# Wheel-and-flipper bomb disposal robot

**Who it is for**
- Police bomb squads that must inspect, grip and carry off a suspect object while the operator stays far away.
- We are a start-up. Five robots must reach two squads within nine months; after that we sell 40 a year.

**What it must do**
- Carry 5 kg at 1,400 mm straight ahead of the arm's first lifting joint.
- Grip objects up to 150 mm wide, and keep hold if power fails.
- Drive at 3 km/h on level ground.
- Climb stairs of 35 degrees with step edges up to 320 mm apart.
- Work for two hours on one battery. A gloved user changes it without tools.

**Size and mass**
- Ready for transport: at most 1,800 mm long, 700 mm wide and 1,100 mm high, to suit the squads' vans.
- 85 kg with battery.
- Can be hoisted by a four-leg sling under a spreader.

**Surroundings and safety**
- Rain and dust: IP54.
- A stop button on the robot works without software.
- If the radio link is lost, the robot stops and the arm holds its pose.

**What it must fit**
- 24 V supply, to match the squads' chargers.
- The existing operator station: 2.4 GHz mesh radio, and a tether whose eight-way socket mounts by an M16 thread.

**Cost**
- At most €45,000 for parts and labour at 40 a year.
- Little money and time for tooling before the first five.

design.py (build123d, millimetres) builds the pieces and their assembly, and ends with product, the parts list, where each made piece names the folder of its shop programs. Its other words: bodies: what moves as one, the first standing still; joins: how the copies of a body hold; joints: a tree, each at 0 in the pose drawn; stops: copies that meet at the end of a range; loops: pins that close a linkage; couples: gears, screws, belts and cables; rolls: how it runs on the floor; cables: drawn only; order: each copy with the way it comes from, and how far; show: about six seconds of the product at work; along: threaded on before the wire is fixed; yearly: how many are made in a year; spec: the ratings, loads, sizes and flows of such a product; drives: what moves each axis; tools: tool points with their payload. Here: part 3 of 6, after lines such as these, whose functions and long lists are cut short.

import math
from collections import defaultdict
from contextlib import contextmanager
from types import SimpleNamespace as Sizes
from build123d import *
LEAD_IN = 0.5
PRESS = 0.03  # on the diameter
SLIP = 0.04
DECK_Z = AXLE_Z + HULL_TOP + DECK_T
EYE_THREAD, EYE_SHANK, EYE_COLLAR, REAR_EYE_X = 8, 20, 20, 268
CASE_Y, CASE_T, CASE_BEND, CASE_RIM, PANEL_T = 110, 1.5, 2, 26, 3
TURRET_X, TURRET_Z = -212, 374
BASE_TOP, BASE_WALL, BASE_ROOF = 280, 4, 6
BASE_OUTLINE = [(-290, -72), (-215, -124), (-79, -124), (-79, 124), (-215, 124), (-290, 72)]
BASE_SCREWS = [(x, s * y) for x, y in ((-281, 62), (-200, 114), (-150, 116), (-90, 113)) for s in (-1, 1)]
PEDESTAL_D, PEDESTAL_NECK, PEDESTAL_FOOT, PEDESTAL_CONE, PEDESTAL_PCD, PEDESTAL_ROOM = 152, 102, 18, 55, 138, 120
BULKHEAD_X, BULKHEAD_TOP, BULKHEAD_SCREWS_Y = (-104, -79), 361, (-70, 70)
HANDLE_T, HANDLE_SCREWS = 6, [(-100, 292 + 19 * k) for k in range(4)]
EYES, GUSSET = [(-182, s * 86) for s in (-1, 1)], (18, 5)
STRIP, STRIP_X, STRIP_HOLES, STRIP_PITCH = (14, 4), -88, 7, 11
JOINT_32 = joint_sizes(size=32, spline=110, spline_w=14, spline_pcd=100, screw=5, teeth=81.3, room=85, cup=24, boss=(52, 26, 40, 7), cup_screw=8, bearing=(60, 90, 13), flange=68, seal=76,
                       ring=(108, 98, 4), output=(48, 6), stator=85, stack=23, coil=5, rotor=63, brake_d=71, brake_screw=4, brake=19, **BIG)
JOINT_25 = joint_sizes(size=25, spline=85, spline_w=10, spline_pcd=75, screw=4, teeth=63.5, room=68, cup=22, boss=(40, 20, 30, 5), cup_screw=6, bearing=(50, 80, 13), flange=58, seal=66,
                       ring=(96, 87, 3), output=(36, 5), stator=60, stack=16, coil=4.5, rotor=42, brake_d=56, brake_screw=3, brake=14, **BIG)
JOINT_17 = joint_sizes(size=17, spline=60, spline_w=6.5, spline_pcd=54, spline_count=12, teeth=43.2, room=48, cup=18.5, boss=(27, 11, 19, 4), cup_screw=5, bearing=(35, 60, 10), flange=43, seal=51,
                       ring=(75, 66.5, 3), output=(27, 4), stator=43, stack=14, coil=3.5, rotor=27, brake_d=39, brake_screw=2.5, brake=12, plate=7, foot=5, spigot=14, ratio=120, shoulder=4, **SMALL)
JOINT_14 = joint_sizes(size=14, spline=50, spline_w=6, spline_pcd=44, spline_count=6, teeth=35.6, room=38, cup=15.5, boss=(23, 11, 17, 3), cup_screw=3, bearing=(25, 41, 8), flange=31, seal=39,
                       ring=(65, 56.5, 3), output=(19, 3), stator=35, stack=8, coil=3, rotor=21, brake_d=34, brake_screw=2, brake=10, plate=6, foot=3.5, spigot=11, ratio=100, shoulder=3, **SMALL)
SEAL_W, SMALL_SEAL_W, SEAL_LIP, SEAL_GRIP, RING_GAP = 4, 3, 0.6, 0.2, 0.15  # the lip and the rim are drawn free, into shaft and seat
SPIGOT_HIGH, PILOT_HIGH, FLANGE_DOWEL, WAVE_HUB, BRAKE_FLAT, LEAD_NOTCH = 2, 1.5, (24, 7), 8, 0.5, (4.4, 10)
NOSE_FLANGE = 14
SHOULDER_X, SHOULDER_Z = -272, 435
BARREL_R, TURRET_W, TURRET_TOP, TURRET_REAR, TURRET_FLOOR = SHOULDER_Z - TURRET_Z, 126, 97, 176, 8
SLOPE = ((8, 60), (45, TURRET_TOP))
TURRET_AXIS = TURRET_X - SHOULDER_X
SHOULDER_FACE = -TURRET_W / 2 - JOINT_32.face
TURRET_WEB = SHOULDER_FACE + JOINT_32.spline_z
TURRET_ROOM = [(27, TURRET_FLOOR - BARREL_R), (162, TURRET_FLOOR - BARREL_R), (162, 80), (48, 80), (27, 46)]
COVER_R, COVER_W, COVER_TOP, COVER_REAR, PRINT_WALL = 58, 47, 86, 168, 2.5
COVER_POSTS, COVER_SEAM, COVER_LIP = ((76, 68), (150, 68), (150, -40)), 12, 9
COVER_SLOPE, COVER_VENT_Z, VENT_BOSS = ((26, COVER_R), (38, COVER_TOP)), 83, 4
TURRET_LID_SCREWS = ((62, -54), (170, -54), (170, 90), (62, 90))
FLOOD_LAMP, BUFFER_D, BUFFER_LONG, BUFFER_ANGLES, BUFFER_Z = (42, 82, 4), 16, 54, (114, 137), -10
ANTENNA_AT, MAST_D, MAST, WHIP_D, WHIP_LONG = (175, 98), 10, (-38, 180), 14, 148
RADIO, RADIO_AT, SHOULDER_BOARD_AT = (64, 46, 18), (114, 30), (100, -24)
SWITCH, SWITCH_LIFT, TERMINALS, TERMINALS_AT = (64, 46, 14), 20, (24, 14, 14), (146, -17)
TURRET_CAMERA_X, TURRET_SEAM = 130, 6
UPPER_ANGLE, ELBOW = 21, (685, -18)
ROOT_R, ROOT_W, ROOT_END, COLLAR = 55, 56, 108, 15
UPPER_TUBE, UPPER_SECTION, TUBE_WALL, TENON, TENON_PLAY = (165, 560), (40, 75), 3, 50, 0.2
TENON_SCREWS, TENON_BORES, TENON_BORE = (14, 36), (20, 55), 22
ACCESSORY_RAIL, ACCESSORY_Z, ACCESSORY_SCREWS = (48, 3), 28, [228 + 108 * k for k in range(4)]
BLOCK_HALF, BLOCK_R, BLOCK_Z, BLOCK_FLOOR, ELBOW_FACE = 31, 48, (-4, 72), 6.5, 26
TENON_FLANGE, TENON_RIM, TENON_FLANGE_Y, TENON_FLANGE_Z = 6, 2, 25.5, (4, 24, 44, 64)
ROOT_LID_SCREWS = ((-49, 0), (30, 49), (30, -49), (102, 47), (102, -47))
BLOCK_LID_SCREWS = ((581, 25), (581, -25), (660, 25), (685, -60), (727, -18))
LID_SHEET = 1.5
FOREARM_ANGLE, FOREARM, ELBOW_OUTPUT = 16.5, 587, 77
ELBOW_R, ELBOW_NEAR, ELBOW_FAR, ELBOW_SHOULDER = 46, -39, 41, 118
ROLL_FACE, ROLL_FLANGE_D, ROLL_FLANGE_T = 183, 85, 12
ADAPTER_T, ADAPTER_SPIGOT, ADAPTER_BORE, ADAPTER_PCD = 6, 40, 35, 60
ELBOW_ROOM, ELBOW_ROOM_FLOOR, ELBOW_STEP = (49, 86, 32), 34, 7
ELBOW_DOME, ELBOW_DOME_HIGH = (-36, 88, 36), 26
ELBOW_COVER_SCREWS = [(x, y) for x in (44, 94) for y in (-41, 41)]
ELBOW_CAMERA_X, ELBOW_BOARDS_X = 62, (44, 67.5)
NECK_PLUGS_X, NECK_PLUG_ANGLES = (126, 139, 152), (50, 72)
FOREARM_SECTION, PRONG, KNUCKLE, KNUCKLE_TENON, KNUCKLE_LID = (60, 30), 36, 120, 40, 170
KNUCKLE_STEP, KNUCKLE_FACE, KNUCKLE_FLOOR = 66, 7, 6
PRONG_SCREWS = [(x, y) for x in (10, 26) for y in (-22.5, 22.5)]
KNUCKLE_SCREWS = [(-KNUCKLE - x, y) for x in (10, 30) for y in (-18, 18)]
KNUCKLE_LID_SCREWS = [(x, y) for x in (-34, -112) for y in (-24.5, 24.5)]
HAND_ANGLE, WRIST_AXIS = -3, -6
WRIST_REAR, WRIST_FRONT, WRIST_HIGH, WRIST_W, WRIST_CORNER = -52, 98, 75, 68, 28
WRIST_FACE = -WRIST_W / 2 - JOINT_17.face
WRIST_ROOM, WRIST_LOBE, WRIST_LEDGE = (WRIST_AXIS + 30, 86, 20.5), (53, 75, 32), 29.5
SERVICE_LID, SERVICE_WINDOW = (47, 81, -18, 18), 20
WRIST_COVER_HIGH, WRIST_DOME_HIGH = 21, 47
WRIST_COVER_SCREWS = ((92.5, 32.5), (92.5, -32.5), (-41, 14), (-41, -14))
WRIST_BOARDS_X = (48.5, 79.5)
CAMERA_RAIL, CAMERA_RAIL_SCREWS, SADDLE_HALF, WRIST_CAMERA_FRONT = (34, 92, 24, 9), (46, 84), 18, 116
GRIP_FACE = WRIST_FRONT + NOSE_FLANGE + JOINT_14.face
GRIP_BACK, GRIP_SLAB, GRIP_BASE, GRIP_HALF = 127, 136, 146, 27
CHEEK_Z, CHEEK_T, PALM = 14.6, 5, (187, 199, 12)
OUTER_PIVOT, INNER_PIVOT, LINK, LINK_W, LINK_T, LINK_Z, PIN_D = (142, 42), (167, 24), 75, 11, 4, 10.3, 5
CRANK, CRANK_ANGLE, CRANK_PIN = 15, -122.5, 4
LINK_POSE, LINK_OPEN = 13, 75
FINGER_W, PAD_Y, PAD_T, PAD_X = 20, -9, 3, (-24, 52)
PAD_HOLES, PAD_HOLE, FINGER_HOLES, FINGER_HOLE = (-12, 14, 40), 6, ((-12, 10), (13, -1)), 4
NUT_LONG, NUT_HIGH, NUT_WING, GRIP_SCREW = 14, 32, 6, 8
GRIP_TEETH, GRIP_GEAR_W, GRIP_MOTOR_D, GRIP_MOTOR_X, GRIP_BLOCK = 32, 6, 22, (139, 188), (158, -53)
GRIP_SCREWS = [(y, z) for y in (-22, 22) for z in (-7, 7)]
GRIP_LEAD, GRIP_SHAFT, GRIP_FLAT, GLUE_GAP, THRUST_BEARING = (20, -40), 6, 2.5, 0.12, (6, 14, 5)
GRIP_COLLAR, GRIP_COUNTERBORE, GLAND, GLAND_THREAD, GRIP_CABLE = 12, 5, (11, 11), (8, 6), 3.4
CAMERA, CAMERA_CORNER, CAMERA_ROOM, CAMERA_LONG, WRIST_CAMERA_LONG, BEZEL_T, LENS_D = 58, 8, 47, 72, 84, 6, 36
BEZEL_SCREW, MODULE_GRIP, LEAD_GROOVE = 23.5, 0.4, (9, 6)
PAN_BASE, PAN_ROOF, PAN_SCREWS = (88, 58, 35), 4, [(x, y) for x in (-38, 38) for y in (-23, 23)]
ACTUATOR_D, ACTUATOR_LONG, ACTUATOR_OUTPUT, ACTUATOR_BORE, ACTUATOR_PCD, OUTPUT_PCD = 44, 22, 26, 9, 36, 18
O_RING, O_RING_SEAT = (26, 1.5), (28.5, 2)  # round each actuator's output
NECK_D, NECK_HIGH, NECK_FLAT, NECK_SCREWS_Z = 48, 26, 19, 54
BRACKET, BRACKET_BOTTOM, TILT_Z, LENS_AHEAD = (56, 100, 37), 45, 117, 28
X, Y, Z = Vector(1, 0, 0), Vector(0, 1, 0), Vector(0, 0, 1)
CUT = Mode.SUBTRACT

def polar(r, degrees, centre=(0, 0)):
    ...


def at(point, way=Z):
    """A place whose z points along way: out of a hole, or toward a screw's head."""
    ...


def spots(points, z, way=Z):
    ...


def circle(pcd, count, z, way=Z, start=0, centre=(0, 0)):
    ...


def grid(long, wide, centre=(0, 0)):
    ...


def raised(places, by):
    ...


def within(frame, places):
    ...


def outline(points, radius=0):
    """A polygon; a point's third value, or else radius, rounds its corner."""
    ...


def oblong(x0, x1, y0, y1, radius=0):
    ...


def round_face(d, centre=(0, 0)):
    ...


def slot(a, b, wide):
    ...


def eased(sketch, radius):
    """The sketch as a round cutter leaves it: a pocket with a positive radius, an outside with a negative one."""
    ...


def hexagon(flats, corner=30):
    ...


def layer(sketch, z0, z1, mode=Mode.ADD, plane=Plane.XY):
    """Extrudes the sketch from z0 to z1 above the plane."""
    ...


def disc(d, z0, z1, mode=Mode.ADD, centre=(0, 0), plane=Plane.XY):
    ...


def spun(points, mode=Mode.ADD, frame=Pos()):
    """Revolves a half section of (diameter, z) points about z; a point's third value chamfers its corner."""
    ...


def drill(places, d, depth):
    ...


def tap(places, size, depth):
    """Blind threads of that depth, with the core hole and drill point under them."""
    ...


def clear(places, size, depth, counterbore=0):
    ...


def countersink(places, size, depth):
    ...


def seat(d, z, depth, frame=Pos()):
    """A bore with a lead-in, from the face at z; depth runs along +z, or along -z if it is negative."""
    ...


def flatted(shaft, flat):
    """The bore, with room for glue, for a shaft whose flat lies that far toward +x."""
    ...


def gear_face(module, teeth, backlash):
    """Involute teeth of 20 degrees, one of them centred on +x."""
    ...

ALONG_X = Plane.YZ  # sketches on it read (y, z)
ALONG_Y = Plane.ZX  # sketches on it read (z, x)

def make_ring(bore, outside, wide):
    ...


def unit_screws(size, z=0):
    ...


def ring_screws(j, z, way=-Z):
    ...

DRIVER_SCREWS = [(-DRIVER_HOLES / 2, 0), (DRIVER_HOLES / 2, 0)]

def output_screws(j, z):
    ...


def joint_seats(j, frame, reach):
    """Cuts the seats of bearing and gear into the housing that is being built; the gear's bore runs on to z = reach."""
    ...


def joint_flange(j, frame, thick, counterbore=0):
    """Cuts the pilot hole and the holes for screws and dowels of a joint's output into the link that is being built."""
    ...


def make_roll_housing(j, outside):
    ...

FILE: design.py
def make_forearm_roll_housing():
    return make_roll_housing(JOINT_17, ROLL_FLANGE_D)


def make_gripper_roll_housing():
    return make_roll_housing(JOINT_14, JOINT_14.ring[0])


def roll_socket(j, frame, depth):
    """Cuts the bore and the threads for a roll housing into the link that is being built."""
    end = j.face + NOSE_FLANGE
    seat(j.spline + SLIP, end, depth, frame)
    tap(within(frame, ring_screws(j, end)), j.ring[2], 7.5)


# ---------------------------------------------------------------- turret

TURRET_JOINT = Pos(TURRET_X, 0, TURRET_Z) * Rot(180, 0, 0)
TURRET_OUTPUT = TURRET_JOINT * Rot(0, 0, 90)  # no screw lies under the lamp
PEDESTAL_HIGH = TURRET_Z - BASE_TOP
BASE_UNDER = BASE_TOP - BASE_ROOF
PEDESTAL_SCREWS = circle(PEDESTAL_PCD, 8, BASE_UNDER, -Z, 22.5, (TURRET_X, 0))
BULKHEAD_SCREWS = spots([(sum(BULKHEAD_X) / 2 - 3, y) for y in BULKHEAD_SCREWS_Y], BASE_UNDER, -Z)


def make_turret_base():
    with BuildPart() as base:
        layer(outline(BASE_OUTLINE, 5), DECK_Z, BASE_TOP)
        room = offset(outline(BASE_OUTLINE), -BASE_WALL, mode=Mode.PRIVATE)
        bosses = [slot((x, y), (x, 1.3 * y) if x > -280 else (x - 19, 1.16 * y), 15) for x, y in BASE_SCREWS] + [slot(eye, screw, 2 * EYE_THREAD) for eye, screw in zip(EYES, BASE_SCREWS[2:4])]
        layer(eased(room - bosses, 7), DECK_Z, BASE_UNDER, CUT)
        seat(PEDESTAL_ROOM + 6.1, BASE_TOP, -BASE_ROOF, Pos(TURRET_X, 0, 0))
        tap(spots(BASE_SCREWS, DECK_Z, -Z), 5, 11)
        tap(spots(EYES, BASE_TOP), EYE_THREAD, EYE_SHANK + 2)
        clear(PEDESTAL_SCREWS + BULKHEAD_SCREWS, 5, BASE_ROOF)
    return base.part


def make_lifting_eye():
    with BuildPart() as eye:  # DIN 580 M8, with a long shank for aluminium. All four are used together, under a spreader that keeps the slings off the arm and the cases.
        spun([(0, -EYE_SHANK), (EYE_THREAD, -EYE_SHANK, 1), (EYE_THREAD, 0), (EYE_COLLAR, 0), (EYE_COLLAR, 3), (12, 6), (0, 6)])
        with Locations(at((0, 0, 18), Y)):
            Torus(14, 3.9)
    return eye.part


def make_pedestal():
    j, foot = JOINT_25, PEDESTAL_HIGH
    with BuildPart() as pedestal:  # z runs down from the turret's underside
        spun([(0, j.face), (PEDESTAL_NECK, j.face, 1), (PEDESTAL_NECK, foot - PEDESTAL_CONE), (PEDESTAL_D, foot - PEDESTAL_FOOT), (PEDESTAL_D, foot, LEAD_IN), (PEDESTAL_ROOM + 6, foot), (PEDESTAL_ROOM + 6, foot + 3, LEAD_IN),
              (PEDESTAL_ROOM, foot + 3), (PEDESTAL_ROOM, foot - 20), (j.spline, j.motor_z), (0, j.motor_z)])
        joint_seats(j, Pos(), j.motor_z + 1)
        tap(circle(PEDESTAL_PCD, 8, foot, start=22.5), 5, 11)
    return pedestal.part


def on_bulkhead(x):
    return [at((x, y, z), -X) for y, z in HANDLE_SCREWS]


STRIP_PLACES = [at((STRIP_X, -CASE_Y, (BASE_TOP + BULKHEAD_TOP) / 2 + STRIP_PITCH * (k - STRIP_HOLES // 2)), -Y) for k in range(STRIP_HOLES)]
STRIP_SCREWS = STRIP_PLACES[1::4]


def make_side_strip():
    wide, thick = STRIP
    with BuildPart() as strip:  # its free holes take cable ties
        layer(oblong(BASE_TOP + 1, BULKHEAD_TOP + 1, STRIP_X - wide / 2, STRIP_X + wide / 2, 2), -CASE_Y - thick, -CASE_Y, plane=ALONG_Y)
        clear(raised(STRIP_PLACES, thick), 4, thick)
    return strip.part


def make_bulkhead():
    (x0, x1), (r, thick) = BULKHEAD_X, GUSSET
    gusset = oblong(BASE_TOP, BASE_TOP + 2 + r, x0 - r, x0 + 1) - round_face(2 * r, (BASE_TOP + 2 + r, x0 - r))
    with BuildPart() as bulkhead:
        layer(outline([(-CASE_Y, BASE_TOP), (CASE_Y, BASE_TOP), (CASE_Y, BULKHEAD_TOP, 2), (-CASE_Y, BULKHEAD_TOP, 2)]), x0, x1, plane=ALONG_X)
        for y in (-CASE_Y, CASE_Y - thick):
            layer(gusset, y, y + thick, plane=ALONG_Y)
        for y0, y1, lift in ((-92, -54, 18), (-48, 48, 4), (54, 106, 18)):
            layer(oblong(y0, y1, BASE_TOP + lift, BULKHEAD_TOP - 4, 7), x0 + 2.5, x1, CUT, ALONG_X)
        tap(raised(BULKHEAD_SCREWS, -BASE_ROOF), 5, 11)
        clear(on_bulkhead(x0), 4, x1 - x0)
        tap(STRIP_SCREWS, 4, 5)
    return bulkhead.part


def make_handle():
    x = BULKHEAD_X[1]
    with BuildPart() as handle:
        layer(outline([(-90, BASE_TOP + 2, 4), (-208, BASE_TOP + 2, 32), (-208, 428, 12), (-167, 428, 12), (-167, 334, 4), (-CASE_Y, 334, 4), (-CASE_Y, BULKHEAD_TOP - 3, 4), (-90, BULKHEAD_TOP - 3, 4)]), x, x + HANDLE_T, plane=ALONG_X)
        layer(oblong(-200, -175, 336, 417, 6), x, x + HANDLE_T, CUT, ALONG_X)
        drill(on_bulkhead(x), 4, HANDLE_T)
    return handle.part


TURRET = Pos(SHOULDER_X, 0, SHOULDER_Z) * Rot(90, 0, 0)
SHOULDER_JOINT = Pos(0, 0, SHOULDER_FACE)
SLOPE_ANGLE = math.degrees(math.atan2(SLOPE[1][1] - SLOPE[0][1], SLOPE[1][0] - SLOPE[0][0]))
FLOOD_LAMP_AT = Pos((SLOPE[0][0] + SLOPE[1][0]) / 2, (SLOPE[0][1] + SLOPE[1][1]) / 2) * Rot(0, 0, SLOPE_ANGLE) * Rot(-90, 0, 0)
FLOOD_LAMP_SCREWS = spots(grid(FLOOD_LAMP[0] - 12, FLOOD_LAMP[1] - 12), 0)
BUFFERS = [Rot(0, 0, a - 90) * Pos(0, BARREL_R, BUFFER_Z) * Rot(-90, 0, 0) for a in BUFFER_ANGLES]
BUFFER_SCREWS = spots([(0, -14), (0, 14)], 0)
TURRET_CAMERA = Pos(TURRET_CAMERA_X, TURRET_TOP) * Rot(-90, 0, 0)
TURRET_SCREWS = within(TURRET.inverse() * TURRET_OUTPUT, output_screws(JOINT_25, 0))
ACCESS_HOLES = [at((p.position.X, TURRET_TOP, max(-16.5, min(p.position.Z, 16.5))), Y) for p in TURRET_SCREWS]  # a driver reaches the turret's screws through the roof; set screws plug them
COVER_VENT = Location(Plane((*[(a + b) / 2 for a, b in zip(*COVER_SLOPE)], COVER_VENT_Z), z_dir=(COVER_SLOPE[0][1] - COVER_SLOPE[1][1], COVER_SLOPE[1][0] - COVER_SLOPE[0][0], 0)))

TURRET_UNITS = [(RADIO, RADIO_AT), (TERMINALS, TERMINALS_AT)]
FEEDS = ((0, 0), (17, 0))  # cable holes under a camera's base


def camera_pad(frame, wall):
    """Cuts the threads and cable holes for a pan-and-tilt head into the link that is being built."""
    tap(within(frame, spots(PAN_SCREWS, 0)), 3, 7)
    drill(within(frame, spots(FEEDS[:1], 0)), 11, wall)
    drill(within(frame, spots([(-FEEDS[1][0], 0)], 0)), 7, wall)


def make_turret_housing():
    half = TURRET_W / 2
    with BuildPart() as housing:
        side = round_face(2 * BARREL_R) + outline([(0, -BARREL_R), (TURRET_REAR, -BARREL_R, 3), (TURRET_REAR, TURRET_TOP, 3), SLOPE[1], SLOPE[0], (0, 40)])
        side = side.face().fillet_2d(10.2, [side.vertices().sort_by_distance((*SLOPE[0], 0))[0]])  # the corner under the lamp is rounded
        layer(side, TURRET_SEAM - half, half)
        layer(offset(side, -0.5, mode=Mode.PRIVATE), -half, TURRET_SEAM - half)
        joint_seats(JOINT_32, SHOULDER_JOINT, TURRET_W + JOINT_32.face)
        layer(outline(TURRET_ROOM, 11), TURRET_WEB, half, CUT)
        layer(outline([(66, -56), (171, -56), (171, 86), (66, 86)], 16), -half, TURRET_WEB - 4, CUT)
        layer(oblong(TURRET_AXIS - 14, TURRET_AXIS + 14, TURRET_FLOOR - BARREL_R, -18, 10.5), TURRET_WEB - 2, TURRET_WEB, CUT)  # room for a screw's head
        joint_flange(JOINT_25, TURRET.inverse() * TURRET_OUTPUT, TURRET_FLOOR)
        drill(ACCESS_HOLES, 8, 32)
        tap(spots(TURRET_LID_SCREWS, -half, -Z), 3, 7)
        drill(spots(COVER_POSTS, TURRET_WEB), 3.4, 4)
        drill([Pos(*p, TURRET_WEB) * hole for size, p in TURRET_UNITS for hole in unit_screws(size)] + within(Pos(*SHOULDER_BOARD_AT, TURRET_WEB), spots(DRIVER_SCREWS, 0)), 3, 4)
        tap(within(FLOOD_LAMP_AT, FLOOD_LAMP_SCREWS), 3, 5)
        drill([FLOOD_LAMP_AT * Pos(8, 0)], 7, 22)
        drill([b * BUFFER_SCREWS[0] for b in BUFFERS], 3, BARREL_R - JOINT_32.spline / 2 + 1)  # threaded through into the gear's bore; the screws' locker seals them
        tap([b * BUFFER_SCREWS[1] for b in BUFFERS], 3, 3.8)
        camera_pad(TURRET_CAMERA, TURRET_TOP - 80)
    return housing.part


def make_flat_lid(sketch, screws):
    with BuildPart() as lid:
        layer(sketch, 0, LID_SHEET)
        clear(spots(screws, LID_SHEET), 3, LID_SHEET)
    return lid.part


def make_turret_lid():
    return make_flat_lid(oblong(57, TURRET_REAR - 1, 2 - BARREL_R, TURRET_TOP - 2, 4), TURRET_LID_SCREWS)


def turret_cover_face(inset):
    r = COVER_R - inset
    return round_face(2 * r) + outline([(0, -r), (COVER_REAR - inset, -r, 4), (COVER_REAR - inset, COVER_TOP - inset, 4), (COVER_SLOPE[1][0] + inset, COVER_TOP - inset, 8), (COVER_SLOPE[0][0] + inset, r, 4), (0, r)])


def make_turret_cover():
    z0, z1, (x, z) = TURRET_W / 2, TURRET_W / 2 + COVER_W, ANTENNA_AT
    with BuildPart() as cover:
        layer(turret_cover_face(0), z0, z1)
        fillet(cover.edges().group_by(Axis.Z)[-1], 3)
        layer(turret_cover_face(-1) - turret_cover_face(0.6), z1 - COVER_SEAM - 1, z1 - COVER_SEAM, CUT)
        layer(outline([(COVER_TOP - 1, z0), (TURRET_TOP - 1, z0), (TURRET_TOP - 1, z0 + COVER_LIP, COVER_LIP - 1), (COVER_TOP - 1, z0 + COVER_LIP)]), SLOPE[1][0] + 2, COVER_REAR - 4, plane=ALONG_X)  # blends into the housing's roof
        layer(oblong(COVER_REAR - 5, x + 8, -COVER_R, MAST[0] + 16, 2), z - 8, z + 8)  # the antenna's foot
        layer(turret_cover_face(PRINT_WALL), z0, z1 - PRINT_WALL, CUT)
        layer(oblong(COVER_REAR - 6, x + 4, PRINT_WALL - COVER_R, MAST[0] - 2), z - 4, z + 4, CUT)
        drill([at((x, MAST[0] + 16, z), Y)], MAST_D + 0.2, 16)
        drill([at((x, MAST[0], z), Y)], 7, 3)
        disc(15, -VENT_BOSS, -1, plane=Plane(COVER_VENT))
        drill([COVER_VENT], 8.4, VENT_BOSS)
        for post in COVER_POSTS:
            disc(9, TURRET_WEB, z1 - 1, centre=post)
        drill(spots(COVER_POSTS, TURRET_WEB, -Z), 2.2, 14)
    return cover.part


def make_buffer():
    with BuildPart() as buffer:  # a rubber bar on a steel strip; it lies along y
        layer(outline([(0, -5), (0, 5), (5, BUFFER_D / 2), (BUFFER_D - 2, BUFFER_D / 2, 7), (BUFFER_D - 2, -BUFFER_D / 2, 7), (5, -BUFFER_D / 2)]), -BUFFER_LONG / 2, BUFFER_LONG / 2, plane=ALONG_Y)
        layer(oblong(-BUFFER_LONG / 2, BUFFER_LONG / 2, -6, BUFFER_D - 2, 6), -BUFFER_D, BUFFER_D, Mode.INTERSECT, ALONG_X)
        clear(raised(BUFFER_SCREWS, BUFFER_D), 3, BUFFER_D, BUFFER_D - 5)
    return buffer.part


def make_antenna_mast():
    return make_ring(MAST_D - 3, MAST_D, MAST[1] - MAST[0])


def make_antenna():
    with BuildPart() as whip:
        spun([(0, -12), (MAST_D - 3.05, -12), (MAST_D - 3.05, 0), (WHIP_D, 0, 1), (WHIP_D, WHIP_LONG), (0, WHIP_LONG)])
        fillet(whip.edges().group_by(Axis.Z)[-1].filter_by(GeomType.CIRCLE), WHIP_D / 2 - 1)
    return whip.part


# ---------------------------------------------------------------- upper arm

UPPER = TURRET * SHOULDER_JOINT * Rot(0, 0, UPPER_ANGLE) * Rot(180, 0, 0)
ELBOW_JOINT_ON_ARM = Pos(*ELBOW, ELBOW_FACE) * Rot(180, 0, 0)
LINK_FLOOR = 8


def tenon_screws(x, way, out):
    """From above and below into a tenon that starts at x and points along way."""
    return [at((x + way * along, s * (UPPER_SECTION[0] / 2 - TUBE_WALL + out), UPPER_SECTION[1] / 2), Y * s) for along in TENON_SCREWS for s in (-1, 1)]


def upper_tenon(x, way, cable_reach):
    high, wide = UPPER_SECTION
    inset = TUBE_WALL + TENON_PLAY
    layer(oblong(inset - high / 2, high / 2 - inset, inset, wide - inset), x, x + way * TENON, plane=ALONG_X)
    for z, depth in zip(TENON_BORES, cable_reach):
        drill([at((x + way * TENON, 0, z), X * way)], TENON_BORE, depth)
    tap(tenon_screws(x, way, -TENON_PLAY), 6, 10)


def root_face(inset, corner):
    r = ROOT_R - inset
    return round_face(2 * r) + outline([(0, -r), (ROOT_END - inset, -r, corner), (ROOT_END + 24 - inset, inset - 26, corner), (ROOT_END + 24 - inset, 26 - inset, corner), (ROOT_END - inset, r, corner), (0, r)])


ROOT_PLUG = at((64, -ROOT_R, 46), -Y)  # a button screw in the thread for a cable clip


def make_arm_root():
    x, (high, wide) = UPPER_TUBE[0], UPPER_SECTION
    with BuildPart() as root:
        layer(eased(root_face(0, 4) + oblong(0, x, -high / 2, high / 2), -11), 0, ROOT_W)
        layer(oblong(x - COLLAR, x, -high / 2, high / 2), 0, wide)
        layer(eased(root_face(4, 12) - [slot(p, (p[0] * 1.3, 0) if p[1] == 0 else (p[0] + 10 * (p[0] > 90), p[1] * 1.3), 11) for p in ROOT_LID_SCREWS], 9), LINK_FLOOR, ROOT_W, CUT)
        upper_tenon(x, 1, (TENON + x - ROOT_END - 10, TENON + 8))
        joint_flange(JOINT_32, Rot(180, 0, 0), LINK_FLOOR)
        tap(spots(ROOT_LID_SCREWS, ROOT_W), 3, 7)
        drill([ROOT_PLUG], 3, 5)
    return root.part


def make_root_lid():
    return make_flat_lid(root_face(0.5, 4), ROOT_LID_SCREWS)


ACCESSORY_HOLES = [at((x, -UPPER_SECTION[0] / 2, ACCESSORY_Z + s * (ACCESSORY_RAIL[0] / 2 - 5)), -Y) for x in ACCESSORY_SCREWS for s in (-1, 1)]
ACCESSORY_SUNK, ACCESSORY_STOPS = ACCESSORY_HOLES[:-2], ACCESSORY_HOLES[-2:]  # the heads of the last pair stop a clamp from sliding off
UPPER_TUBE_SCREWS = tenon_screws(UPPER_TUBE[0], 1, TUBE_WALL) + tenon_screws(UPPER_TUBE[1], -1, TUBE_WALL)


def make_box_tube(ends, y, z):
    with BuildPart() as tube:
        layer(oblong(*y, *z, TUBE_WALL), *ends, plane=ALONG_X)
        layer(oblong(y[0] + TUBE_WALL, y[1] - TUBE_WALL, z[0] + TUBE_WALL, z[1] - TUBE_WALL), *ends, CUT, ALONG_X)
    return tube.part


def make_upper_arm_tube():
    high, wide = UPPER_SECTION
    with BuildPart() as tube:
        add(make_box_tube(UPPER_TUBE, (-high / 2, high / 2), (0, wide)))
        clear(UPPER_TUBE_SCREWS, 6, TUBE_WALL)
        drill(ACCESSORY_HOLES, 3, TUBE_WALL)
    return tube.part


def make_accessory_rail():
    (wide, thick), middle, y = ACCESSORY_RAIL, ACCESSORY_Z, -UPPER_SECTION[0] / 2
    with BuildPart() as rail:
        layer(oblong(middle - wide / 2, middle + wide / 2, UPPER_TUBE[0] + 2, UPPER_TUBE[1] - 2, 3), y - thick, y, plane=ALONG_Y)
        countersink(raised(ACCESSORY_SUNK, thick), 3, thick)
        clear(raised(ACCESSORY_STOPS, thick), 3, thick)
        drill(raised([p for p in UPPER_TUBE_SCREWS if p.position.Y < 0], thick), 12, thick)
    return rail.part


def block_face(inset, corner):
    x = UPPER_TUBE[1] + COLLAR
    return round_face(2 * (BLOCK_R - inset), ELBOW) + outline([(x + inset, inset - BLOCK_HALF, corner), (ELBOW[0], inset - BLOCK_HALF), (ELBOW[0], BLOCK_HALF - 1 - inset), (x + inset, BLOCK_HALF - 1 - inset, corner)])


BLOCK_X = UPPER_TUBE[1] + TENON_FLANGE
BLOCK_PLUG = at((584, 9, BLOCK_Z[0]), -Z)  # a button screw in the thread for a cable clip


def tenon_flange_places(x, pinned):
    """Screws in the corners and two of the places between; dowels in the other two."""
    return [at((x, s * TENON_FLANGE_Y, z), -X) for s in (-1, 1) for k, z in enumerate(TENON_FLANGE_Z) if (k == (1 if s < 0 else 2)) == pinned]


def make_elbow_tenon():
    x, (z0, z1) = UPPER_TUBE[1], BLOCK_Z
    with BuildPart() as tenon:
        layer(oblong(-BLOCK_HALF - TENON_RIM, BLOCK_HALF + TENON_RIM, z0 - TENON_RIM, z1 + 3 + TENON_RIM, 3), x, BLOCK_X, plane=ALONG_X)
        upper_tenon(x, -1, (TENON + TENON_FLANGE,) * 2)
        clear(tenon_flange_places(x, False), 4, TENON_FLANGE)
        drill(tenon_flange_places(x, True), 5 + SLIP, TENON_FLANGE)
    return tenon.part


def make_elbow_block():
    x, (z0, z1), floor = UPPER_TUBE[1], BLOCK_Z, ELBOW_FACE + LINK_FLOOR
    posts = [slot(p, q, 11) for p, q in zip(BLOCK_LID_SCREWS, ((571, 35), (571, -35), (660, 40), (685, -75), (742, -18)))]
    with BuildPart() as block:
        layer(eased(block_face(0, 0) + oblong(BLOCK_X, x + COLLAR + 1, -BLOCK_HALF, BLOCK_HALF - 1), -11), z0, z1)
        disc(JOINT_25.ring[0] + 6, z0, ELBOW_FACE, CUT, ELBOW)
        room = eased(block_face(4, 0) - posts, 9)
        layer(room, floor, z1, CUT)
        layer(eased(block_face(4, 0) - posts & oblong(x, ELBOW[0] - 58, -BLOCK_R, BLOCK_R), 9), z0 + BLOCK_FLOOR, z1, CUT)
        drill([BLOCK_PLUG], 4, BLOCK_FLOOR)
        drill([at((BLOCK_X, 0, z), -X) for z in TENON_BORES], TENON_BORE, COLLAR + 6)
        tap(tenon_flange_places(BLOCK_X, False), 4, 11)
        drill(tenon_flange_places(BLOCK_X, True), 5 - PRESS, 10)
        joint_flange(JOINT_25, ELBOW_JOINT_ON_ARM, LINK_FLOOR)
        tap(spots(BLOCK_LID_SCREWS, z1), 3, 7)
    return block.part


def make_block_lid():
    return make_flat_lid(block_face(0.5, 3), BLOCK_LID_SCREWS)


# ---------------------------------------------------------------- elbow and forearm

FORE = Pos((UPPER * Pos(*ELBOW, ELBOW_FACE - ELBOW_OUTPUT)).position) * Rot(90, 0, 0) * Rot(0, 180, 0) * Rot(0, 0, FOREARM_ANGLE)
ELBOW_JOINT = Pos(0, 0, ELBOW_OUTPUT) * Rot(180, 0, -90)  # the motor's lead passes beside the driver board
FOREARM_JOINT = Pos(ROLL_FACE, 0, 0) * Rot(0, -90, 0) * Rot(0, 0, 180)
ELBOW_CAMERA = Location(Plane((ELBOW_CAMERA_X, ELBOW_R, 0), x_dir=-X, z_dir=Y))
ELBOW_BOARD = Pos(ELBOW_BOARDS_X[0], 0, ELBOW_NEAR + ELBOW_STEP) * Rot(180, 0, -90)
FOREARM_BOARD = Pos(ELBOW_BOARDS_X[1], 0, ELBOW_ROOM_FLOOR) * Rot(180, 0, -90)
NECK_PLUGS = [Rot(s * a, 0, 0) * at((x, 0, ELBOW_NEAR), -Z) for x in NECK_PLUGS_X for a in NECK_PLUG_ANGLES for s in (-1, 1)]  # button screws in the threads for accessory clamps
ELBOW_FRONT = ROLL_FACE - JOINT_17.face - NOSE_FLANGE


def elbow_face(end):
    return round_face(2 * ELBOW_R) + oblong(0, end, -ELBOW_R, ELBOW_R)


def make_elbow_housing():
    j, (x0, x1, half) = JOINT_25, ELBOW_ROOM
    with BuildPart() as housing:
        layer(elbow_face(ELBOW_SHOULDER), ELBOW_NEAR, ELBOW_FAR)
        disc(j.ring[0], ELBOW_FAR, ELBOW_OUTPUT - j.face)
        disc(2 * -ELBOW_NEAR, ELBOW_SHOULDER, ELBOW_FRONT, plane=ALONG_X)
        joint_seats(j, ELBOW_JOINT, ELBOW_OUTPUT - ELBOW_NEAR)
        layer(oblong(x0, x1, -half, half, 9), ELBOW_NEAR, ELBOW_ROOM_FLOOR, CUT)
        layer(oblong(19, x0 + 20, -half, half, 9), ELBOW_NEAR, ELBOW_NEAR + ELBOW_STEP, CUT)
        roll_socket(JOINT_17, FOREARM_JOINT, ELBOW_FRONT - x1 + 8)
        tap(spots(ELBOW_COVER_SCREWS, ELBOW_NEAR, -Z), 3, 7)
        tap([board * p for board in (ELBOW_BOARD, FOREARM_BOARD) for p in spots(DRIVER_SCREWS, 0)], 3, 4)
        tap(NECK_PLUGS, 4, 5.5)
        camera_pad(ELBOW_CAMERA, ELBOW_R - half + 2)
    return housing.part


def make_elbow_cover():
    (x0, x1, half), z = ELBOW_DOME, ELBOW_NEAR
    dome = lambda w: outline([(x0 + w, w - half, half - w - 0.1), (x1 - w, w - half, 10 - w), (x1 - w, half - w, 10 - w), (x0 + w, half - w, half - w - 0.1)])
    with BuildPart() as cover:
        layer(dome(0), z - ELBOW_DOME_HIGH, z)
        fillet(cover.edges().group_by(Axis.Z)[0], 4)
        layer(elbow_face(100) & oblong(-2 * ELBOW_R, 100, -ELBOW_R, ELBOW_R, 5), z - PRINT_WALL, z)
        layer((round_face(JOINT_25.spline - 0.5) - round_face(JOINT_25.spline - 5)) & oblong(-ELBOW_R, 18, -ELBOW_R, ELBOW_R), z, z + 4)  # the lip sits in the gear's bore
        layer(dome(PRINT_WALL), z - ELBOW_DOME_HIGH + PRINT_WALL, z, CUT)
        for y in (-8, 0, 8):  # grip ribs
            layer(oblong(x1 - 24, x1 - 16, y - 1.5, y + 1.5, 1), z - ELBOW_DOME_HIGH - 1, z - ELBOW_DOME_HIGH + 1)
        disc(9, z - ELBOW_DOME_HIGH - 1.5, z - ELBOW_DOME_HIGH + 1, centre=(-12, 12))
        clear(spots(ELBOW_COVER_SCREWS, z - PRINT_WALL, -Z), 3, PRINT_WALL)
    return cover.part


FORE_TUBE = (ROLL_FACE + ROLL_FLANGE_T, FOREARM - KNUCKLE)
FORE_INSIDE = [s / 2 - TUBE_WALL - TENON_PLAY for s in FOREARM_SECTION]


def prong_screws(z):
    return spots([(FORE_TUBE[0] + x, y) for x, y in PRONG_SCREWS], z)


def adapter_screws(z):
    """Three on each side of the tube, where a driver reaches them."""
    return spots([polar(ADAPTER_PCD / 2, side + a) for side in (0, 180) for a in (-40, 0, 40)], z, -Z)


def make_forearm_adapter():
    top = -ADAPTER_T - PILOT_HIGH
    with BuildPart() as adapter:  # z runs back from the joint's face; with the forearm off, it unscrews and bares the joint's own screws
        spun([(0, 0), (ROLL_FLANGE_D, 0, LEAD_IN), (ROLL_FLANGE_D, -ADAPTER_T, 0.3), (ADAPTER_SPIGOT, -ADAPTER_T), (ADAPTER_SPIGOT, top, 0.3), (ADAPTER_BORE, top), (ADAPTER_BORE, -ADAPTER_T), (0, -ADAPTER_T)])
        joint_flange(JOINT_17, Pos(), ADAPTER_T)
        drill(adapter_screws(-ADAPTER_T), 4, ADAPTER_T)
    return adapter.part


def make_forearm_flange():
    (y, z), back = FORE_INSIDE, -ADAPTER_T
    with BuildPart() as flange:  # z runs back from the joint's face, x toward the near side
        spun([(ADAPTER_BORE, -ROLL_FLANGE_T), (ROLL_FLANGE_D - 14, -ROLL_FLANGE_T), (ROLL_FLANGE_D, back - 1), (ROLL_FLANGE_D, back, 0.3), (ADAPTER_BORE, back)])
        seat(ADAPTER_SPIGOT + SLIP, back, -PILOT_HIGH - 0.2)
        for s in (-1, 1):
            layer(oblong(-z, z, *sorted((s * 18, s * y))), -ROLL_FLANGE_T - PRONG, -ROLL_FLANGE_T)
        countersink(adapter_screws(-ROLL_FLANGE_T), 4, ROLL_FLANGE_T - ADAPTER_T)
        tap(within(FOREARM_JOINT.inverse(), prong_screws(z)), 4, 11)
    return flange.part


def make_forearm_tube():
    high, wide = FOREARM_SECTION
    with BuildPart() as tube:
        add(make_box_tube(FORE_TUBE, (-high / 2, high / 2), (-wide / 2, wide / 2)))
        clear(prong_screws(wide / 2) + spots([(FOREARM + x, y) for x, y in KNUCKLE_SCREWS], wide / 2), 4, TUBE_WALL)
    return tube.part


def make_knuckle():
    (high, wide), (y, z) = FOREARM_SECTION, FORE_INSIDE
    floor = KNUCKLE_FACE - KNUCKLE_FLOOR
    with BuildPart() as knuckle:
        layer(round_face(high) + oblong(-KNUCKLE, 0, -high / 2, high / 2), -wide / 2, KNUCKLE_FACE)
        layer(oblong(-KNUCKLE, -KNUCKLE_STEP, -high / 2, high / 2), KNUCKLE_FACE, wide / 2)
        layer(oblong(-KNUCKLE - KNUCKLE_TENON, -KNUCKLE, -y, y), -z, z)
        layer(round_face(42) + oblong(-KNUCKLE + 6, 0, -19.5, 19.5, 7), -wide / 2, floor, CUT)
        layer(oblong(-KNUCKLE + 6, -KNUCKLE_STEP - 5, -19.5, 19.5, 7), floor, z - 1, CUT)
        layer(oblong(-KNUCKLE - KNUCKLE_TENON, -KNUCKLE + 10, -8, 8), -wide / 2, z - 6, CUT)
        joint_flange(JOINT_17, Pos(0, 0, KNUCKLE_FACE), KNUCKLE_FLOOR)
        tap(spots(KNUCKLE_SCREWS, z), 4, 11)
        tap(spots(KNUCKLE_LID_SCREWS, -wide / 2, -Z), 3, 7)
    return knuckle.part


def make_knuckle_lid():
    r = FOREARM_SECTION[0] / 2
    with BuildPart() as lid:
        layer(slot((r - KNUCKLE_LID, 0), (0, 0), 2 * r - 1), -3, 0)
        countersink(spots(KNUCKLE_LID_SCREWS, -3, -Z), 3, 3)
    return lid.part


# ---------------------------------------------------------------- wrist and gripper

HAND = FORE * Pos(FOREARM, 0, KNUCKLE_FACE - WRIST_FACE) * Rot(0, 0, HAND_ANGLE - FOREARM_ANGLE) * Pos(-WRIST_AXIS, 0, 0)
WRIST_JOINT = Pos(WRIST_AXIS, 0, WRIST_FACE)
GRIPPER_JOINT = Pos(GRIP_FACE, 0, 0) * Rot(0, -90, 0)
WRIST_BOARDS = [Pos(x, 0, WRIST_LEDGE) * Rot(0, 0, -90) for x in WRIST_BOARDS_X]
SERVICE_AT = ((SERVICE_LID[0] + SERVICE_LID[1]) / 2, 0)
SERVICE_SCREWS = grid(SERVICE_LID[1] - SERVICE_LID[0] - 8, SERVICE_LID[3] - SERVICE_LID[2] - 8, SERVICE_AT)
RAIL_SCREWS = [(x, WRIST_HIGH / 2 + CAMERA_RAIL[3] / 2 + 0.5) for x in CAMERA_RAIL_SCREWS]
WRIST_CAMERA = Location(Plane((WRIST_CAMERA_FRONT - BEZEL_T, WRIST_HIGH / 2 + CAMERA_RAIL[3] + 4 + CAMERA / 2, 0), x_dir=-Z, z_dir=X))
WRIST_FEED = 64


def wrist_face(inset):
    half = WRIST_HIGH / 2 - inset
    return outline([(WRIST_REAR + inset, -half, WRIST_CORNER - inset), (WRIST_FRONT - inset, -half, 2), (WRIST_FRONT - inset, half, 2), (WRIST_REAR + inset, half, WRIST_CORNER - inset)])


def make_wrist_housing():
    half, (x0, x1, y), (r0, r1, rail_w, rail_high) = WRIST_W / 2, WRIST_ROOM, CAMERA_RAIL
    with BuildPart() as housing:
        layer(wrist_face(0), -half, half)
        layer(oblong(r0, r1, WRIST_HIGH / 2, WRIST_HIGH / 2 + rail_high), -rail_w / 2, rail_w / 2)
        joint_seats(JOINT_17, WRIST_JOINT, half - WRIST_FACE)
        lobes = oblong(*WRIST_LOBE[:2], -WRIST_LOBE[2], WRIST_LOBE[2], 9)
        layer(oblong(x0 + 4, x1, -y, y, 9) + lobes, 4 - half, half, CUT)
        layer(oblong(x0, x1, -y, y, 9), -19, half, CUT)
        layer(oblong(x0 - 20, x0 + 10, -y, y, 9), WRIST_FACE + JOINT_17.spline_z, half, CUT)
        layer(oblong(x0 - 20, WRIST_FRONT - 3, -29, 29, 9), WRIST_LEDGE, half, CUT)
        disc(SERVICE_WINDOW, -half, 4 - half, CUT, SERVICE_AT)
        drill(spots(SERVICE_SCREWS, -half, -Z), 3, 4)
        roll_socket(JOINT_14, GRIPPER_JOINT, WRIST_FRONT - WRIST_FEED)
        tap([board * p for board in WRIST_BOARDS for p in spots(DRIVER_SCREWS, 0)], 3, 4)
        tap(spots(WRIST_COVER_SCREWS, half), 3, 7)
        tap(spots(RAIL_SCREWS, -rail_w / 2, -Z), 3, 8)
        drill([at((WRIST_FEED, WRIST_HIGH / 2 + rail_high, 0), Y)], 11, WRIST_HIGH / 2 + rail_high - WRIST_LOBE[2] + 3)
    return housing.part


def make_wrist_cover():
    z, w = WRIST_W / 2, PRINT_WALL
    dome = lambda inset: slot((WRIST_AXIS, 0), (21, 0), 58 - 2 * inset)
    with BuildPart() as cover:
        layer(wrist_face(0), z, z + WRIST_COVER_HIGH)
        layer(dome(0), z, z + WRIST_DOME_HIGH)
        fillet(cover.edges().group_by(Axis.Z)[-1], 5)
        layer(wrist_face(w), z, z + WRIST_COVER_HIGH - w, CUT)
        layer(dome(w), z, z + WRIST_DOME_HIGH - w, CUT)
        for p in WRIST_COVER_SCREWS:
            disc(8, z, z + WRIST_COVER_HIGH, centre=p)
        clear(spots(WRIST_COVER_SCREWS, z + WRIST_COVER_HIGH), 3, WRIST_COVER_HIGH)
    return cover.part


def make_service_lid():
    return make_flat_lid(oblong(*SERVICE_LID, 4), SERVICE_SCREWS)


def on_gripper(x, points, way=X):
    return [at((x, y, z), way) for y, z in points]


GRIP_MOTOR_Z = -GRIP_TEETH  # module 1
GRIP_MOTOR_SCREWS = on_gripper(GRIP_SLAB - 1.5, [polar(8.5, a, (0, GRIP_MOTOR_Z)) for a in (90, 210, 330)], -X)
CHEEK_SCREWS, PALM_SCREWS = [(141.5, -14), (141.5, 14)], [(sum(PALM[:2]) / 2, y) for y in (-7.5, 7.5)]
CRANK_X = lambda angle: polar(CRANK, CRANK_ANGLE + angle, INNER_PIVOT)[0]
LINK_SHUT = math.degrees(math.asin((PAD_T - PAD_Y - INNER_PIVOT[1]) / LINK))
PIVOTS = [(x, s * y) for x, y in (OUTER_PIVOT, INNER_PIVOT) for s in (-1, 1)]
GRIP_BEARING, GRIP_BEARING_X = (8, 22, 7), GRIP_SLAB  # 708A, angular contact; its thrust side is away from the fingers and takes the opening force
GRIP_THREAD = (GRIP_BEARING_X + 12.5, PALM[0])
GRIP_GEAR_X = GRIP_BACK + 1.2
GLAND_AT = at((GRIP_BLOCK[0], *GRIP_LEAD), X)


def gripper_back_face():
    return oblong(-GRIP_HALF, GRIP_HALF, GRIP_BLOCK[1], CHEEK_Z + CHEEK_T, 3)


def cheek_face(rear):
    side = [(rear, 48, 4), (147, 48, 4), (173, 29, 10), (PALM[1], 15, 4)]
    return outline(side + [(x, -y, r) for x, y, r in side[::-1]])


def wing_slot():
    """The nut's wings run in it, and stop at its ends."""
    reach = (NUT_LONG - NUT_WING) / 2 - 0.05
    return slot((CRANK_X(LINK_SHUT) - reach - 0.3, 0), (CRANK_X(LINK_OPEN) + reach, 0), NUT_WING + 0.1)


def make_gripper_flange():
    thick = GRIP_BACK - GRIP_FACE
    with BuildPart() as flange:
        layer(gripper_back_face(), GRIP_FACE, GRIP_BACK, plane=ALONG_X)
        joint_flange(JOINT_14, GRIPPER_JOINT, thick, GRIP_COUNTERBORE)
        layer(slot((0, 0), (0, -20), 4.4) + slot((0, -20), GRIP_LEAD, 7), GRIP_BACK - 4.5, GRIP_BACK, CUT, ALONG_X)  # for the motor's lead
        drill(on_gripper(GRIP_BACK, GRIP_SCREWS), 4, thick)
    return flange.part


def make_gripper_body():
    with BuildPart() as body:
        layer(gripper_back_face(), GRIP_BACK, GRIP_SLAB, plane=ALONG_X)
        layer(oblong(GRIP_SLAB, GRIP_BASE, -GRIP_HALF, GRIP_HALF), -CHEEK_Z, CHEEK_Z)
        layer(cheek_face(GRIP_SLAB - 1), -CHEEK_Z - CHEEK_T, -CHEEK_Z)
        layer(oblong(GRIP_SLAB, GRIP_BLOCK[0], -GRIP_HALF, GRIP_HALF), GRIP_BLOCK[1] + 5, -CHEEK_Z - CHEEK_T)
        layer(wing_slot(), -CHEEK_Z - 3, -CHEEK_Z, CUT)
        layer(round_face(GRIP_TEETH + 4) + round_face(GRIP_TEETH + 4, (0, GRIP_MOTOR_Z)), GRIP_BACK, GRIP_SLAB - 1.5, CUT, ALONG_X)
        disc(GRIP_BEARING[1] + SLIP, GRIP_BACK, GRIP_BEARING_X + GRIP_BEARING[2], CUT, plane=ALONG_X)  # 708A
        disc(GRIP_COLLAR + 4, GRIP_BACK, GRIP_BASE, CUT, plane=ALONG_X)  # the screw's seal
        disc(GRIP_MOTOR_D + 0.2, GRIP_MOTOR_X[0], GRIP_BLOCK[0], CUT, (0, GRIP_MOTOR_Z), ALONG_X)
        drill(on_gripper(GRIP_SLAB - 1.5, [(0, GRIP_MOTOR_Z)], -X), 9, 5)
        clear(GRIP_MOTOR_SCREWS, 2, 5, 2.2)
        tap([GLAND_AT], GLAND_THREAD[0], GLAND_THREAD[1] + 2)
        drill([GLAND_AT], 5, GRIP_BLOCK[0] - GRIP_BACK)
        clear(on_gripper(GRIP_BASE, GRIP_SCREWS), 4, GRIP_BASE - GRIP_BACK)
        tap(spots(CHEEK_SCREWS, CHEEK_Z), 3, 6.5)
        drill(spots(PIVOTS, -CHEEK_Z), PIN_D - PRESS, CHEEK_T)
        countersink(spots(PALM_SCREWS, -CHEEK_Z - CHEEK_T, -Z), 3, CHEEK_T)
    return body.part


def make_cable_gland():
    (flats, high), (d, long) = GLAND, GLAND_THREAD
    with BuildPart() as gland:  # its O-ring seats on z = 0
        spun([(0, -long), (d, -long, 0.8), (d, 0), (flats - 1, 0), (flats - 1, high, 2), (0, high)])
        for z in (0, 4):
            layer(hexagon(flats), z, z + 3)
        disc(GRIP_CABLE, -long, high, CUT)
    return gland.part


def make_gripper_cheek():
    with BuildPart() as cheek:
        layer(cheek_face(GRIP_SLAB + 0.2), CHEEK_Z, CHEEK_Z + CHEEK_T)
        layer(wing_slot(), CHEEK_Z, CHEEK_Z + 3, CUT)
        drill(spots(PIVOTS, CHEEK_Z + CHEEK_T), PIN_D + SLIP, CHEEK_T)
        countersink(spots(CHEEK_SCREWS + PALM_SCREWS, CHEEK_Z + CHEEK_T), 3, CHEEK_T)
    return cheek.part


def make_palm():
    x0, x1, half = PALM
    with BuildPart() as palm:
        layer(oblong(x0, x1, -half, half, 2), -CHEEK_Z, CHEEK_Z)
        drill([at((x1, 0, 0), X)], THRUST_BEARING[0] + 0.1, x1 - x0)
        disc(THRUST_BEARING[1] + 0.1, x0, x0 + THRUST_BEARING[2], CUT, plane=ALONG_X)
        for s in (-1, 1):
            tap(spots(PALM_SCREWS, s * CHEEK_Z, Z * s), 3, 8)
    return palm.part


def make_grip_screw():
    gear, collar, (start, end), tip = GRIP_GEAR_X + GRIP_GEAR_W, GRIP_BEARING_X + GRIP_BEARING[2], GRIP_THREAD, THRUST_BEARING[0]
    with BuildPart() as screw:  # M8; z is the hand's x. The grip pulls its front shoulder onto the thrust bearing.
        spun([(0, GRIP_GEAR_X), (GRIP_SHAFT, GRIP_GEAR_X, 0.3), (GRIP_SHAFT, gear), (8, gear, 0.3), (8, collar), (GRIP_COLLAR, collar), (GRIP_COLLAR, collar + SMALL_SEAL_W, 0.4), (6.2, collar + SMALL_SEAL_W), (6.2, start), (GRIP_SCREW, start, 0.85),
              (GRIP_SCREW, end, 0.4), (tip, end), (tip, PALM[1], LEAD_IN), (0, PALM[1])])
        layer(oblong(GRIP_FLAT, GRIP_SHAFT, -GRIP_SHAFT, GRIP_SHAFT), GRIP_GEAR_X, gear, CUT)
    return screw.part


def make_thrust_shaft_washer():
    bore, outside, _ = THRUST_BEARING
    return make_ring(bore, outside - 0.2, 1.4)


def make_thrust_housing_washer():
    bore, outside, high = THRUST_BEARING
    with BuildPart() as washer:  # the balls and their cage are drawn as a ridge on it
        spun([(bore + 0.2, high), (outside, high), (outside, high - 1.4), (outside - 2, high - 1.4), (outside - 2, 1.42), (bore + 2, 1.42), (bore + 2, high - 1.4), (bore + 0.2, high - 1.4)])
    return washer.part


def make_grip_gear():
    with BuildPart() as gear:
        layer(gear_face(1, GRIP_TEETH, 0.1), 0, GRIP_GEAR_W)
        layer(flatted(GRIP_SHAFT, GRIP_FLAT), 0, GRIP_GEAR_W, CUT)
    return gear.part

def make_grip_motor():
    long = GRIP_MOTOR_X[1] - GRIP_MOTOR_X[0]
    with BuildPart() as motor:  # the face lies on z = 0, the body along +z
        spun([(6.1, 0), (GRIP_MOTOR_D, 0, 0.3), (GRIP_MOTOR_D, 24), (GRIP_MOTOR_D - 1, 24.5), (GRIP_MOTOR_D, 25), (GRIP_MOTOR_D, long, 2), (0, long), (0, 10), (6.1, 10)])
        drill(circle(17, 3, 0, -Z, 90), 2, 5)
    return motor.part


def make_grip_motor_shaft():
    with BuildPart() as shaft:
        spun([(0, -11), (GRIP_SHAFT, -11, 0.4), (GRIP_SHAFT, 10), (0, 10)])
        layer(oblong(GRIP_FLAT, GRIP_SHAFT, -GRIP_SHAFT, GRIP_SHAFT), -11, GRIP_GEAR_X + GRIP_GEAR_W - GRIP_MOTOR_X[0], CUT)
    return shaft.part


def make_grip_nut():
    wide = CRANK_PIN + 0.06
    with BuildPart() as nut:
        layer(oblong(-NUT_LONG / 2, NUT_LONG / 2, -NUT_HIGH / 2, NUT_HIGH / 2, 1), -FINGER_W / 2, FINGER_W / 2)
        layer(slot(((NUT_WING - NUT_LONG) / 2, 0), ((NUT_LONG - NUT_WING) / 2, 0), NUT_WING), -CHEEK_Z - 2.8, CHEEK_Z + 2.8)
        for s in (-1, 1):
            layer(slot((0, s * 8.5), (0, s * NUT_HIGH), wide), -FINGER_W / 2, FINGER_W / 2, CUT)
        drill([at((NUT_LONG / 2, 0, 0), X)], GRIP_SCREW, NUT_LONG)
    return nut.part


def make_link(crank):
    with BuildPart() as link:
        with BuildSketch():
            add(slot((0, 0), (LINK, 0), LINK_W))
            if crank:
                add(slot((0, 0), polar(CRANK, CRANK_ANGLE), 9))
        extrude(amount=LINK_T / 2, both=True)
        drill(spots([(0, 0)], LINK_T / 2), PIN_D + SLIP, LINK_T)
        drill(spots([(LINK, 0)], LINK_T / 2), PIN_D - PRESS, LINK_T)
        if crank:
            drill(spots([polar(CRANK, CRANK_ANGLE)], LINK_T / 2), CRANK_PIN - PRESS, LINK_T)
    return link.part


def make_inner_link():
    return make_link(True)


def make_outer_link():
    return make_link(False)


HEEL = (OUTER_PIVOT[0] - INNER_PIVOT[0], OUTER_PIVOT[1] - INNER_PIVOT[1])


def make_finger():
    with BuildPart() as finger:  # the origin lies on the inner link's pin
        layer(outline([(PAD_X[0], PAD_Y, 1), (PAD_X[1], PAD_Y, 1), (PAD_X[1], PAD_Y + 5, 2), (26, -2, 10), (-18, HEEL[1] + 7, 5), (HEEL[0] - 8, HEEL[1] + 7, 6)]), -FINGER_W / 2, FINGER_W / 2)
        drill(spots([(0, 0), HEEL], FINGER_W / 2), PIN_D + SLIP, FINGER_W)
        drill(spots(FINGER_HOLES, FINGER_W / 2), FINGER_HOLE, FINGER_W)
    return finger.part


def make_finger_pad():
    with BuildPart() as pad:
        layer(oblong(*PAD_X, -FINGER_W / 2, FINGER_W / 2, 4), 0, PAD_T)
        drill(spots([(x, 0) for x in PAD_HOLES], PAD_T), PAD_HOLE, PAD_T)
    return pad.part


# ---------------------------------------------------------------- cameras

def actuator_screws(pcd, z, way=Z):
    return circle(pcd, 4, z, way, 45)


def make_actuator():
    with BuildPart() as case:  # its face lies on z = 0, its body along -z
        disc(ACTUATOR_D, -ACTUATOR_LONG, 0)
        disc(ACTUATOR_OUTPUT + 0.1, -ACTUATOR_LONG, 0, CUT)
        disc(ACTUATOR_OUTPUT + 4, -14, -10, CUT)
        drill(actuator_screws(ACTUATOR_PCD, 0), 3, 7)
    return case.part


def make_actuator_output():
    top = PAN_ROOF + 1
    with BuildPart() as output:
        disc(ACTUATOR_OUTPUT, -ACTUATOR_LONG, top)
        disc(ACTUATOR_OUTPUT + 3.8, -13.9, -10.1)
        disc(ACTUATOR_BORE, -ACTUATOR_LONG, top, CUT)
        clear(actuator_screws(OUTPUT_PCD, -ACTUATOR_LONG, -Z), 3, ACTUATOR_LONG + top, 2)
    return output.part


def actuator_mount(frame):
    """Cuts the holes for an actuator whose face bears on the inside of a wall."""
    drill([frame * Pos(0, 0, PAN_ROOF)], ACTUATOR_OUTPUT + 1, PAN_ROOF)
    drill([frame * Rot(180, 0, 0)], *O_RING_SEAT)
    countersink(within(frame, actuator_screws(ACTUATOR_PCD, PAN_ROOF)), 3, PAN_ROOF)


def make_o_ring():
    with BuildPart() as ring:  # drawn free
        with Locations((0, 0, O_RING_SEAT[1] / 2)):
            Torus((O_RING[0] + O_RING_SEAT[0]) / 4, O_RING[1] / 2)
    return ring.part


PAN_ACTUATOR = Pos(0, 0, PAN_BASE[2] - PAN_ROOF)
NECK_Z = PAN_BASE[2] + 1
BRACKET_AT = Pos(0, NECK_FLAT, 0) * Rot(90, 0, 0)  # y up, z toward the camera
TILT_ACTUATOR = Pos(0, TILT_Z, -PAN_ROOF)
NECK_SCREWS = [(-9, NECK_SCREWS_Z), (9, NECK_SCREWS_Z)]
BRACKET_LID_SCREWS = grid(BRACKET[0] - 9, BRACKET[1] - 9, (0, BRACKET_BOTTOM + BRACKET[1] / 2))
CAMERA_AT = Location(Plane((-LENS_AHEAD, NECK_FLAT - 1 - CAMERA / 2, TILT_Z), x_dir=-Y, z_dir=-X))


def make_pan_base():
    long, wide, high = PAN_BASE
    with BuildPart() as base:
        layer(oblong(-long / 2, long / 2, -wide / 2, wide / 2, 3), 0, 9)
        layer(oblong(1 - long / 2, long / 2 - 1, 1 - wide / 2, wide / 2 - 1, 3), 9, high)
        layer(oblong(4 - long / 2, long / 2 - 4, 4 - wide / 2, wide / 2 - 4, 18), 0, high - PAN_ROOF, CUT)
        actuator_mount(PAN_ACTUATOR)
        clear(spots(PAN_SCREWS, high), 3, high, 11)
    return base.part


def make_camera_neck():
    top, collar = NECK_Z + NECK_HIGH, BRACKET_BOTTOM - 2
    with BuildPart() as neck:
        spun([(0, NECK_Z), (NECK_D + 3, NECK_Z, LEAD_IN), (NECK_D + 3, collar - 1, LEAD_IN), (NECK_D, collar - 1), (NECK_D, top, 1), (0, top)])
        layer(oblong(-NECK_D, NECK_D, NECK_FLAT, NECK_D), collar, top, CUT)
        drill([at((0, 0, NECK_Z), -Z)], ACTUATOR_BORE + 2, NECK_HIGH - 2.5)
        drill([BRACKET_AT * at((0, NECK_SCREWS_Z, 0), -Z)], ACTUATOR_BORE, NECK_FLAT)
        tap(actuator_screws(OUTPUT_PCD, NECK_Z, -Z), 3, 7.5)
        tap(within(BRACKET_AT, spots(NECK_SCREWS, 0, -Z)), 3, 7)
    return neck.part


def bracket_face(inset, corner):
    return oblong(inset - BRACKET[0] / 2, BRACKET[0] / 2 - inset, BRACKET_BOTTOM + inset, BRACKET_BOTTOM + BRACKET[1] - inset, corner)


def make_tilt_bracket():
    with BuildPart() as bracket:
        layer(bracket_face(0, 6), -BRACKET[2], 0)
        layer(bracket_face(3, 15), -BRACKET[2], -PAN_ROOF, CUT)
        actuator_mount(TILT_ACTUATOR)
        clear(spots(NECK_SCREWS, 0), 3, PAN_ROOF)
        drill(spots([(0, NECK_SCREWS_Z)], 0), ACTUATOR_BORE, PAN_ROOF)
        tap(spots(BRACKET_LID_SCREWS, -BRACKET[2], -Z), 3, 7)
    return bracket.part


def make_bracket_lid():
    return make_flat_lid(bracket_face(0, 6), BRACKET_LID_SCREWS)


def camera_face(size, corner):
    return oblong(-size / 2, size / 2, -size / 2, size / 2, corner)


BEZEL_SCREWS = grid(2 * BEZEL_SCREW, 2 * BEZEL_SCREW)
VENT_AT = at((0, CAMERA / 2, -36), Y)
CAMERA_WALL = (CAMERA - CAMERA_ROOM) / 2
MODULE_LONG = 54


def camera_case(long):
    """The case that all three cameras share; the lens looks along +z from z = 0, y is up."""
    layer(camera_face(CAMERA, CAMERA_CORNER), -long, 0)
    layer(camera_face(CAMERA_ROOM, 12), 3 - long, 0, CUT)
    tap(spots(BEZEL_SCREWS, 0), 3, 7)
    drill([VENT_AT], 8, CAMERA_WALL)


def make_camera_case():
    mount = at((-CAMERA / 2, 0, -LENS_AHEAD), -X)
    with BuildPart() as case:
        camera_case(CAMERA_LONG)
        drill([mount], ACTUATOR_BORE, CAMERA_WALL)
        drill(within(mount, actuator_screws(OUTPUT_PCD, 0)), 3, CAMERA_WALL)
    return case.part


def make_wrist_camera_case():
    _, _, rail_w, rail_high = CAMERA_RAIL
    under, on_case = -CAMERA / 2 - 4, WRIST_CAMERA.inverse()
    with BuildPart() as case:
        layer(oblong(-SADDLE_HALF, SADDLE_HALF, under - rail_high + 1, 1 - CAMERA / 2), -WRIST_CAMERA_LONG, 0)
        layer(oblong(-rail_w / 2 - 0.1, rail_w / 2 + 0.1, under - rail_high, under), -WRIST_CAMERA_LONG, 0, CUT)
        camera_case(WRIST_CAMERA_LONG)
        clear(within(on_case, spots(RAIL_SCREWS, -SADDLE_HALF, -Z)), 3, 8)
        drill([on_case * at((WRIST_FEED, WRIST_HIGH / 2 + rail_high, 0), -Y)], 11, 4 + CAMERA_WALL)
    return case.part


def make_bezel():
    with BuildPart() as bezel:
        layer(camera_face(CAMERA, CAMERA_CORNER), 0, BEZEL_T - 2)
        disc(LENS_D + 14, 0, BEZEL_T)
        seat(LENS_D, BEZEL_T, -BEZEL_T)
        disc(LENS_D + 4.2, 0, 3, CUT)
        countersink(spots(BEZEL_SCREWS, BEZEL_T - 2), 3, BEZEL_T)
    return bezel.part


def make_camera_glass():
    with BuildPart() as glass:
        disc(LENS_D + 4, 0, 3)
    return glass.part
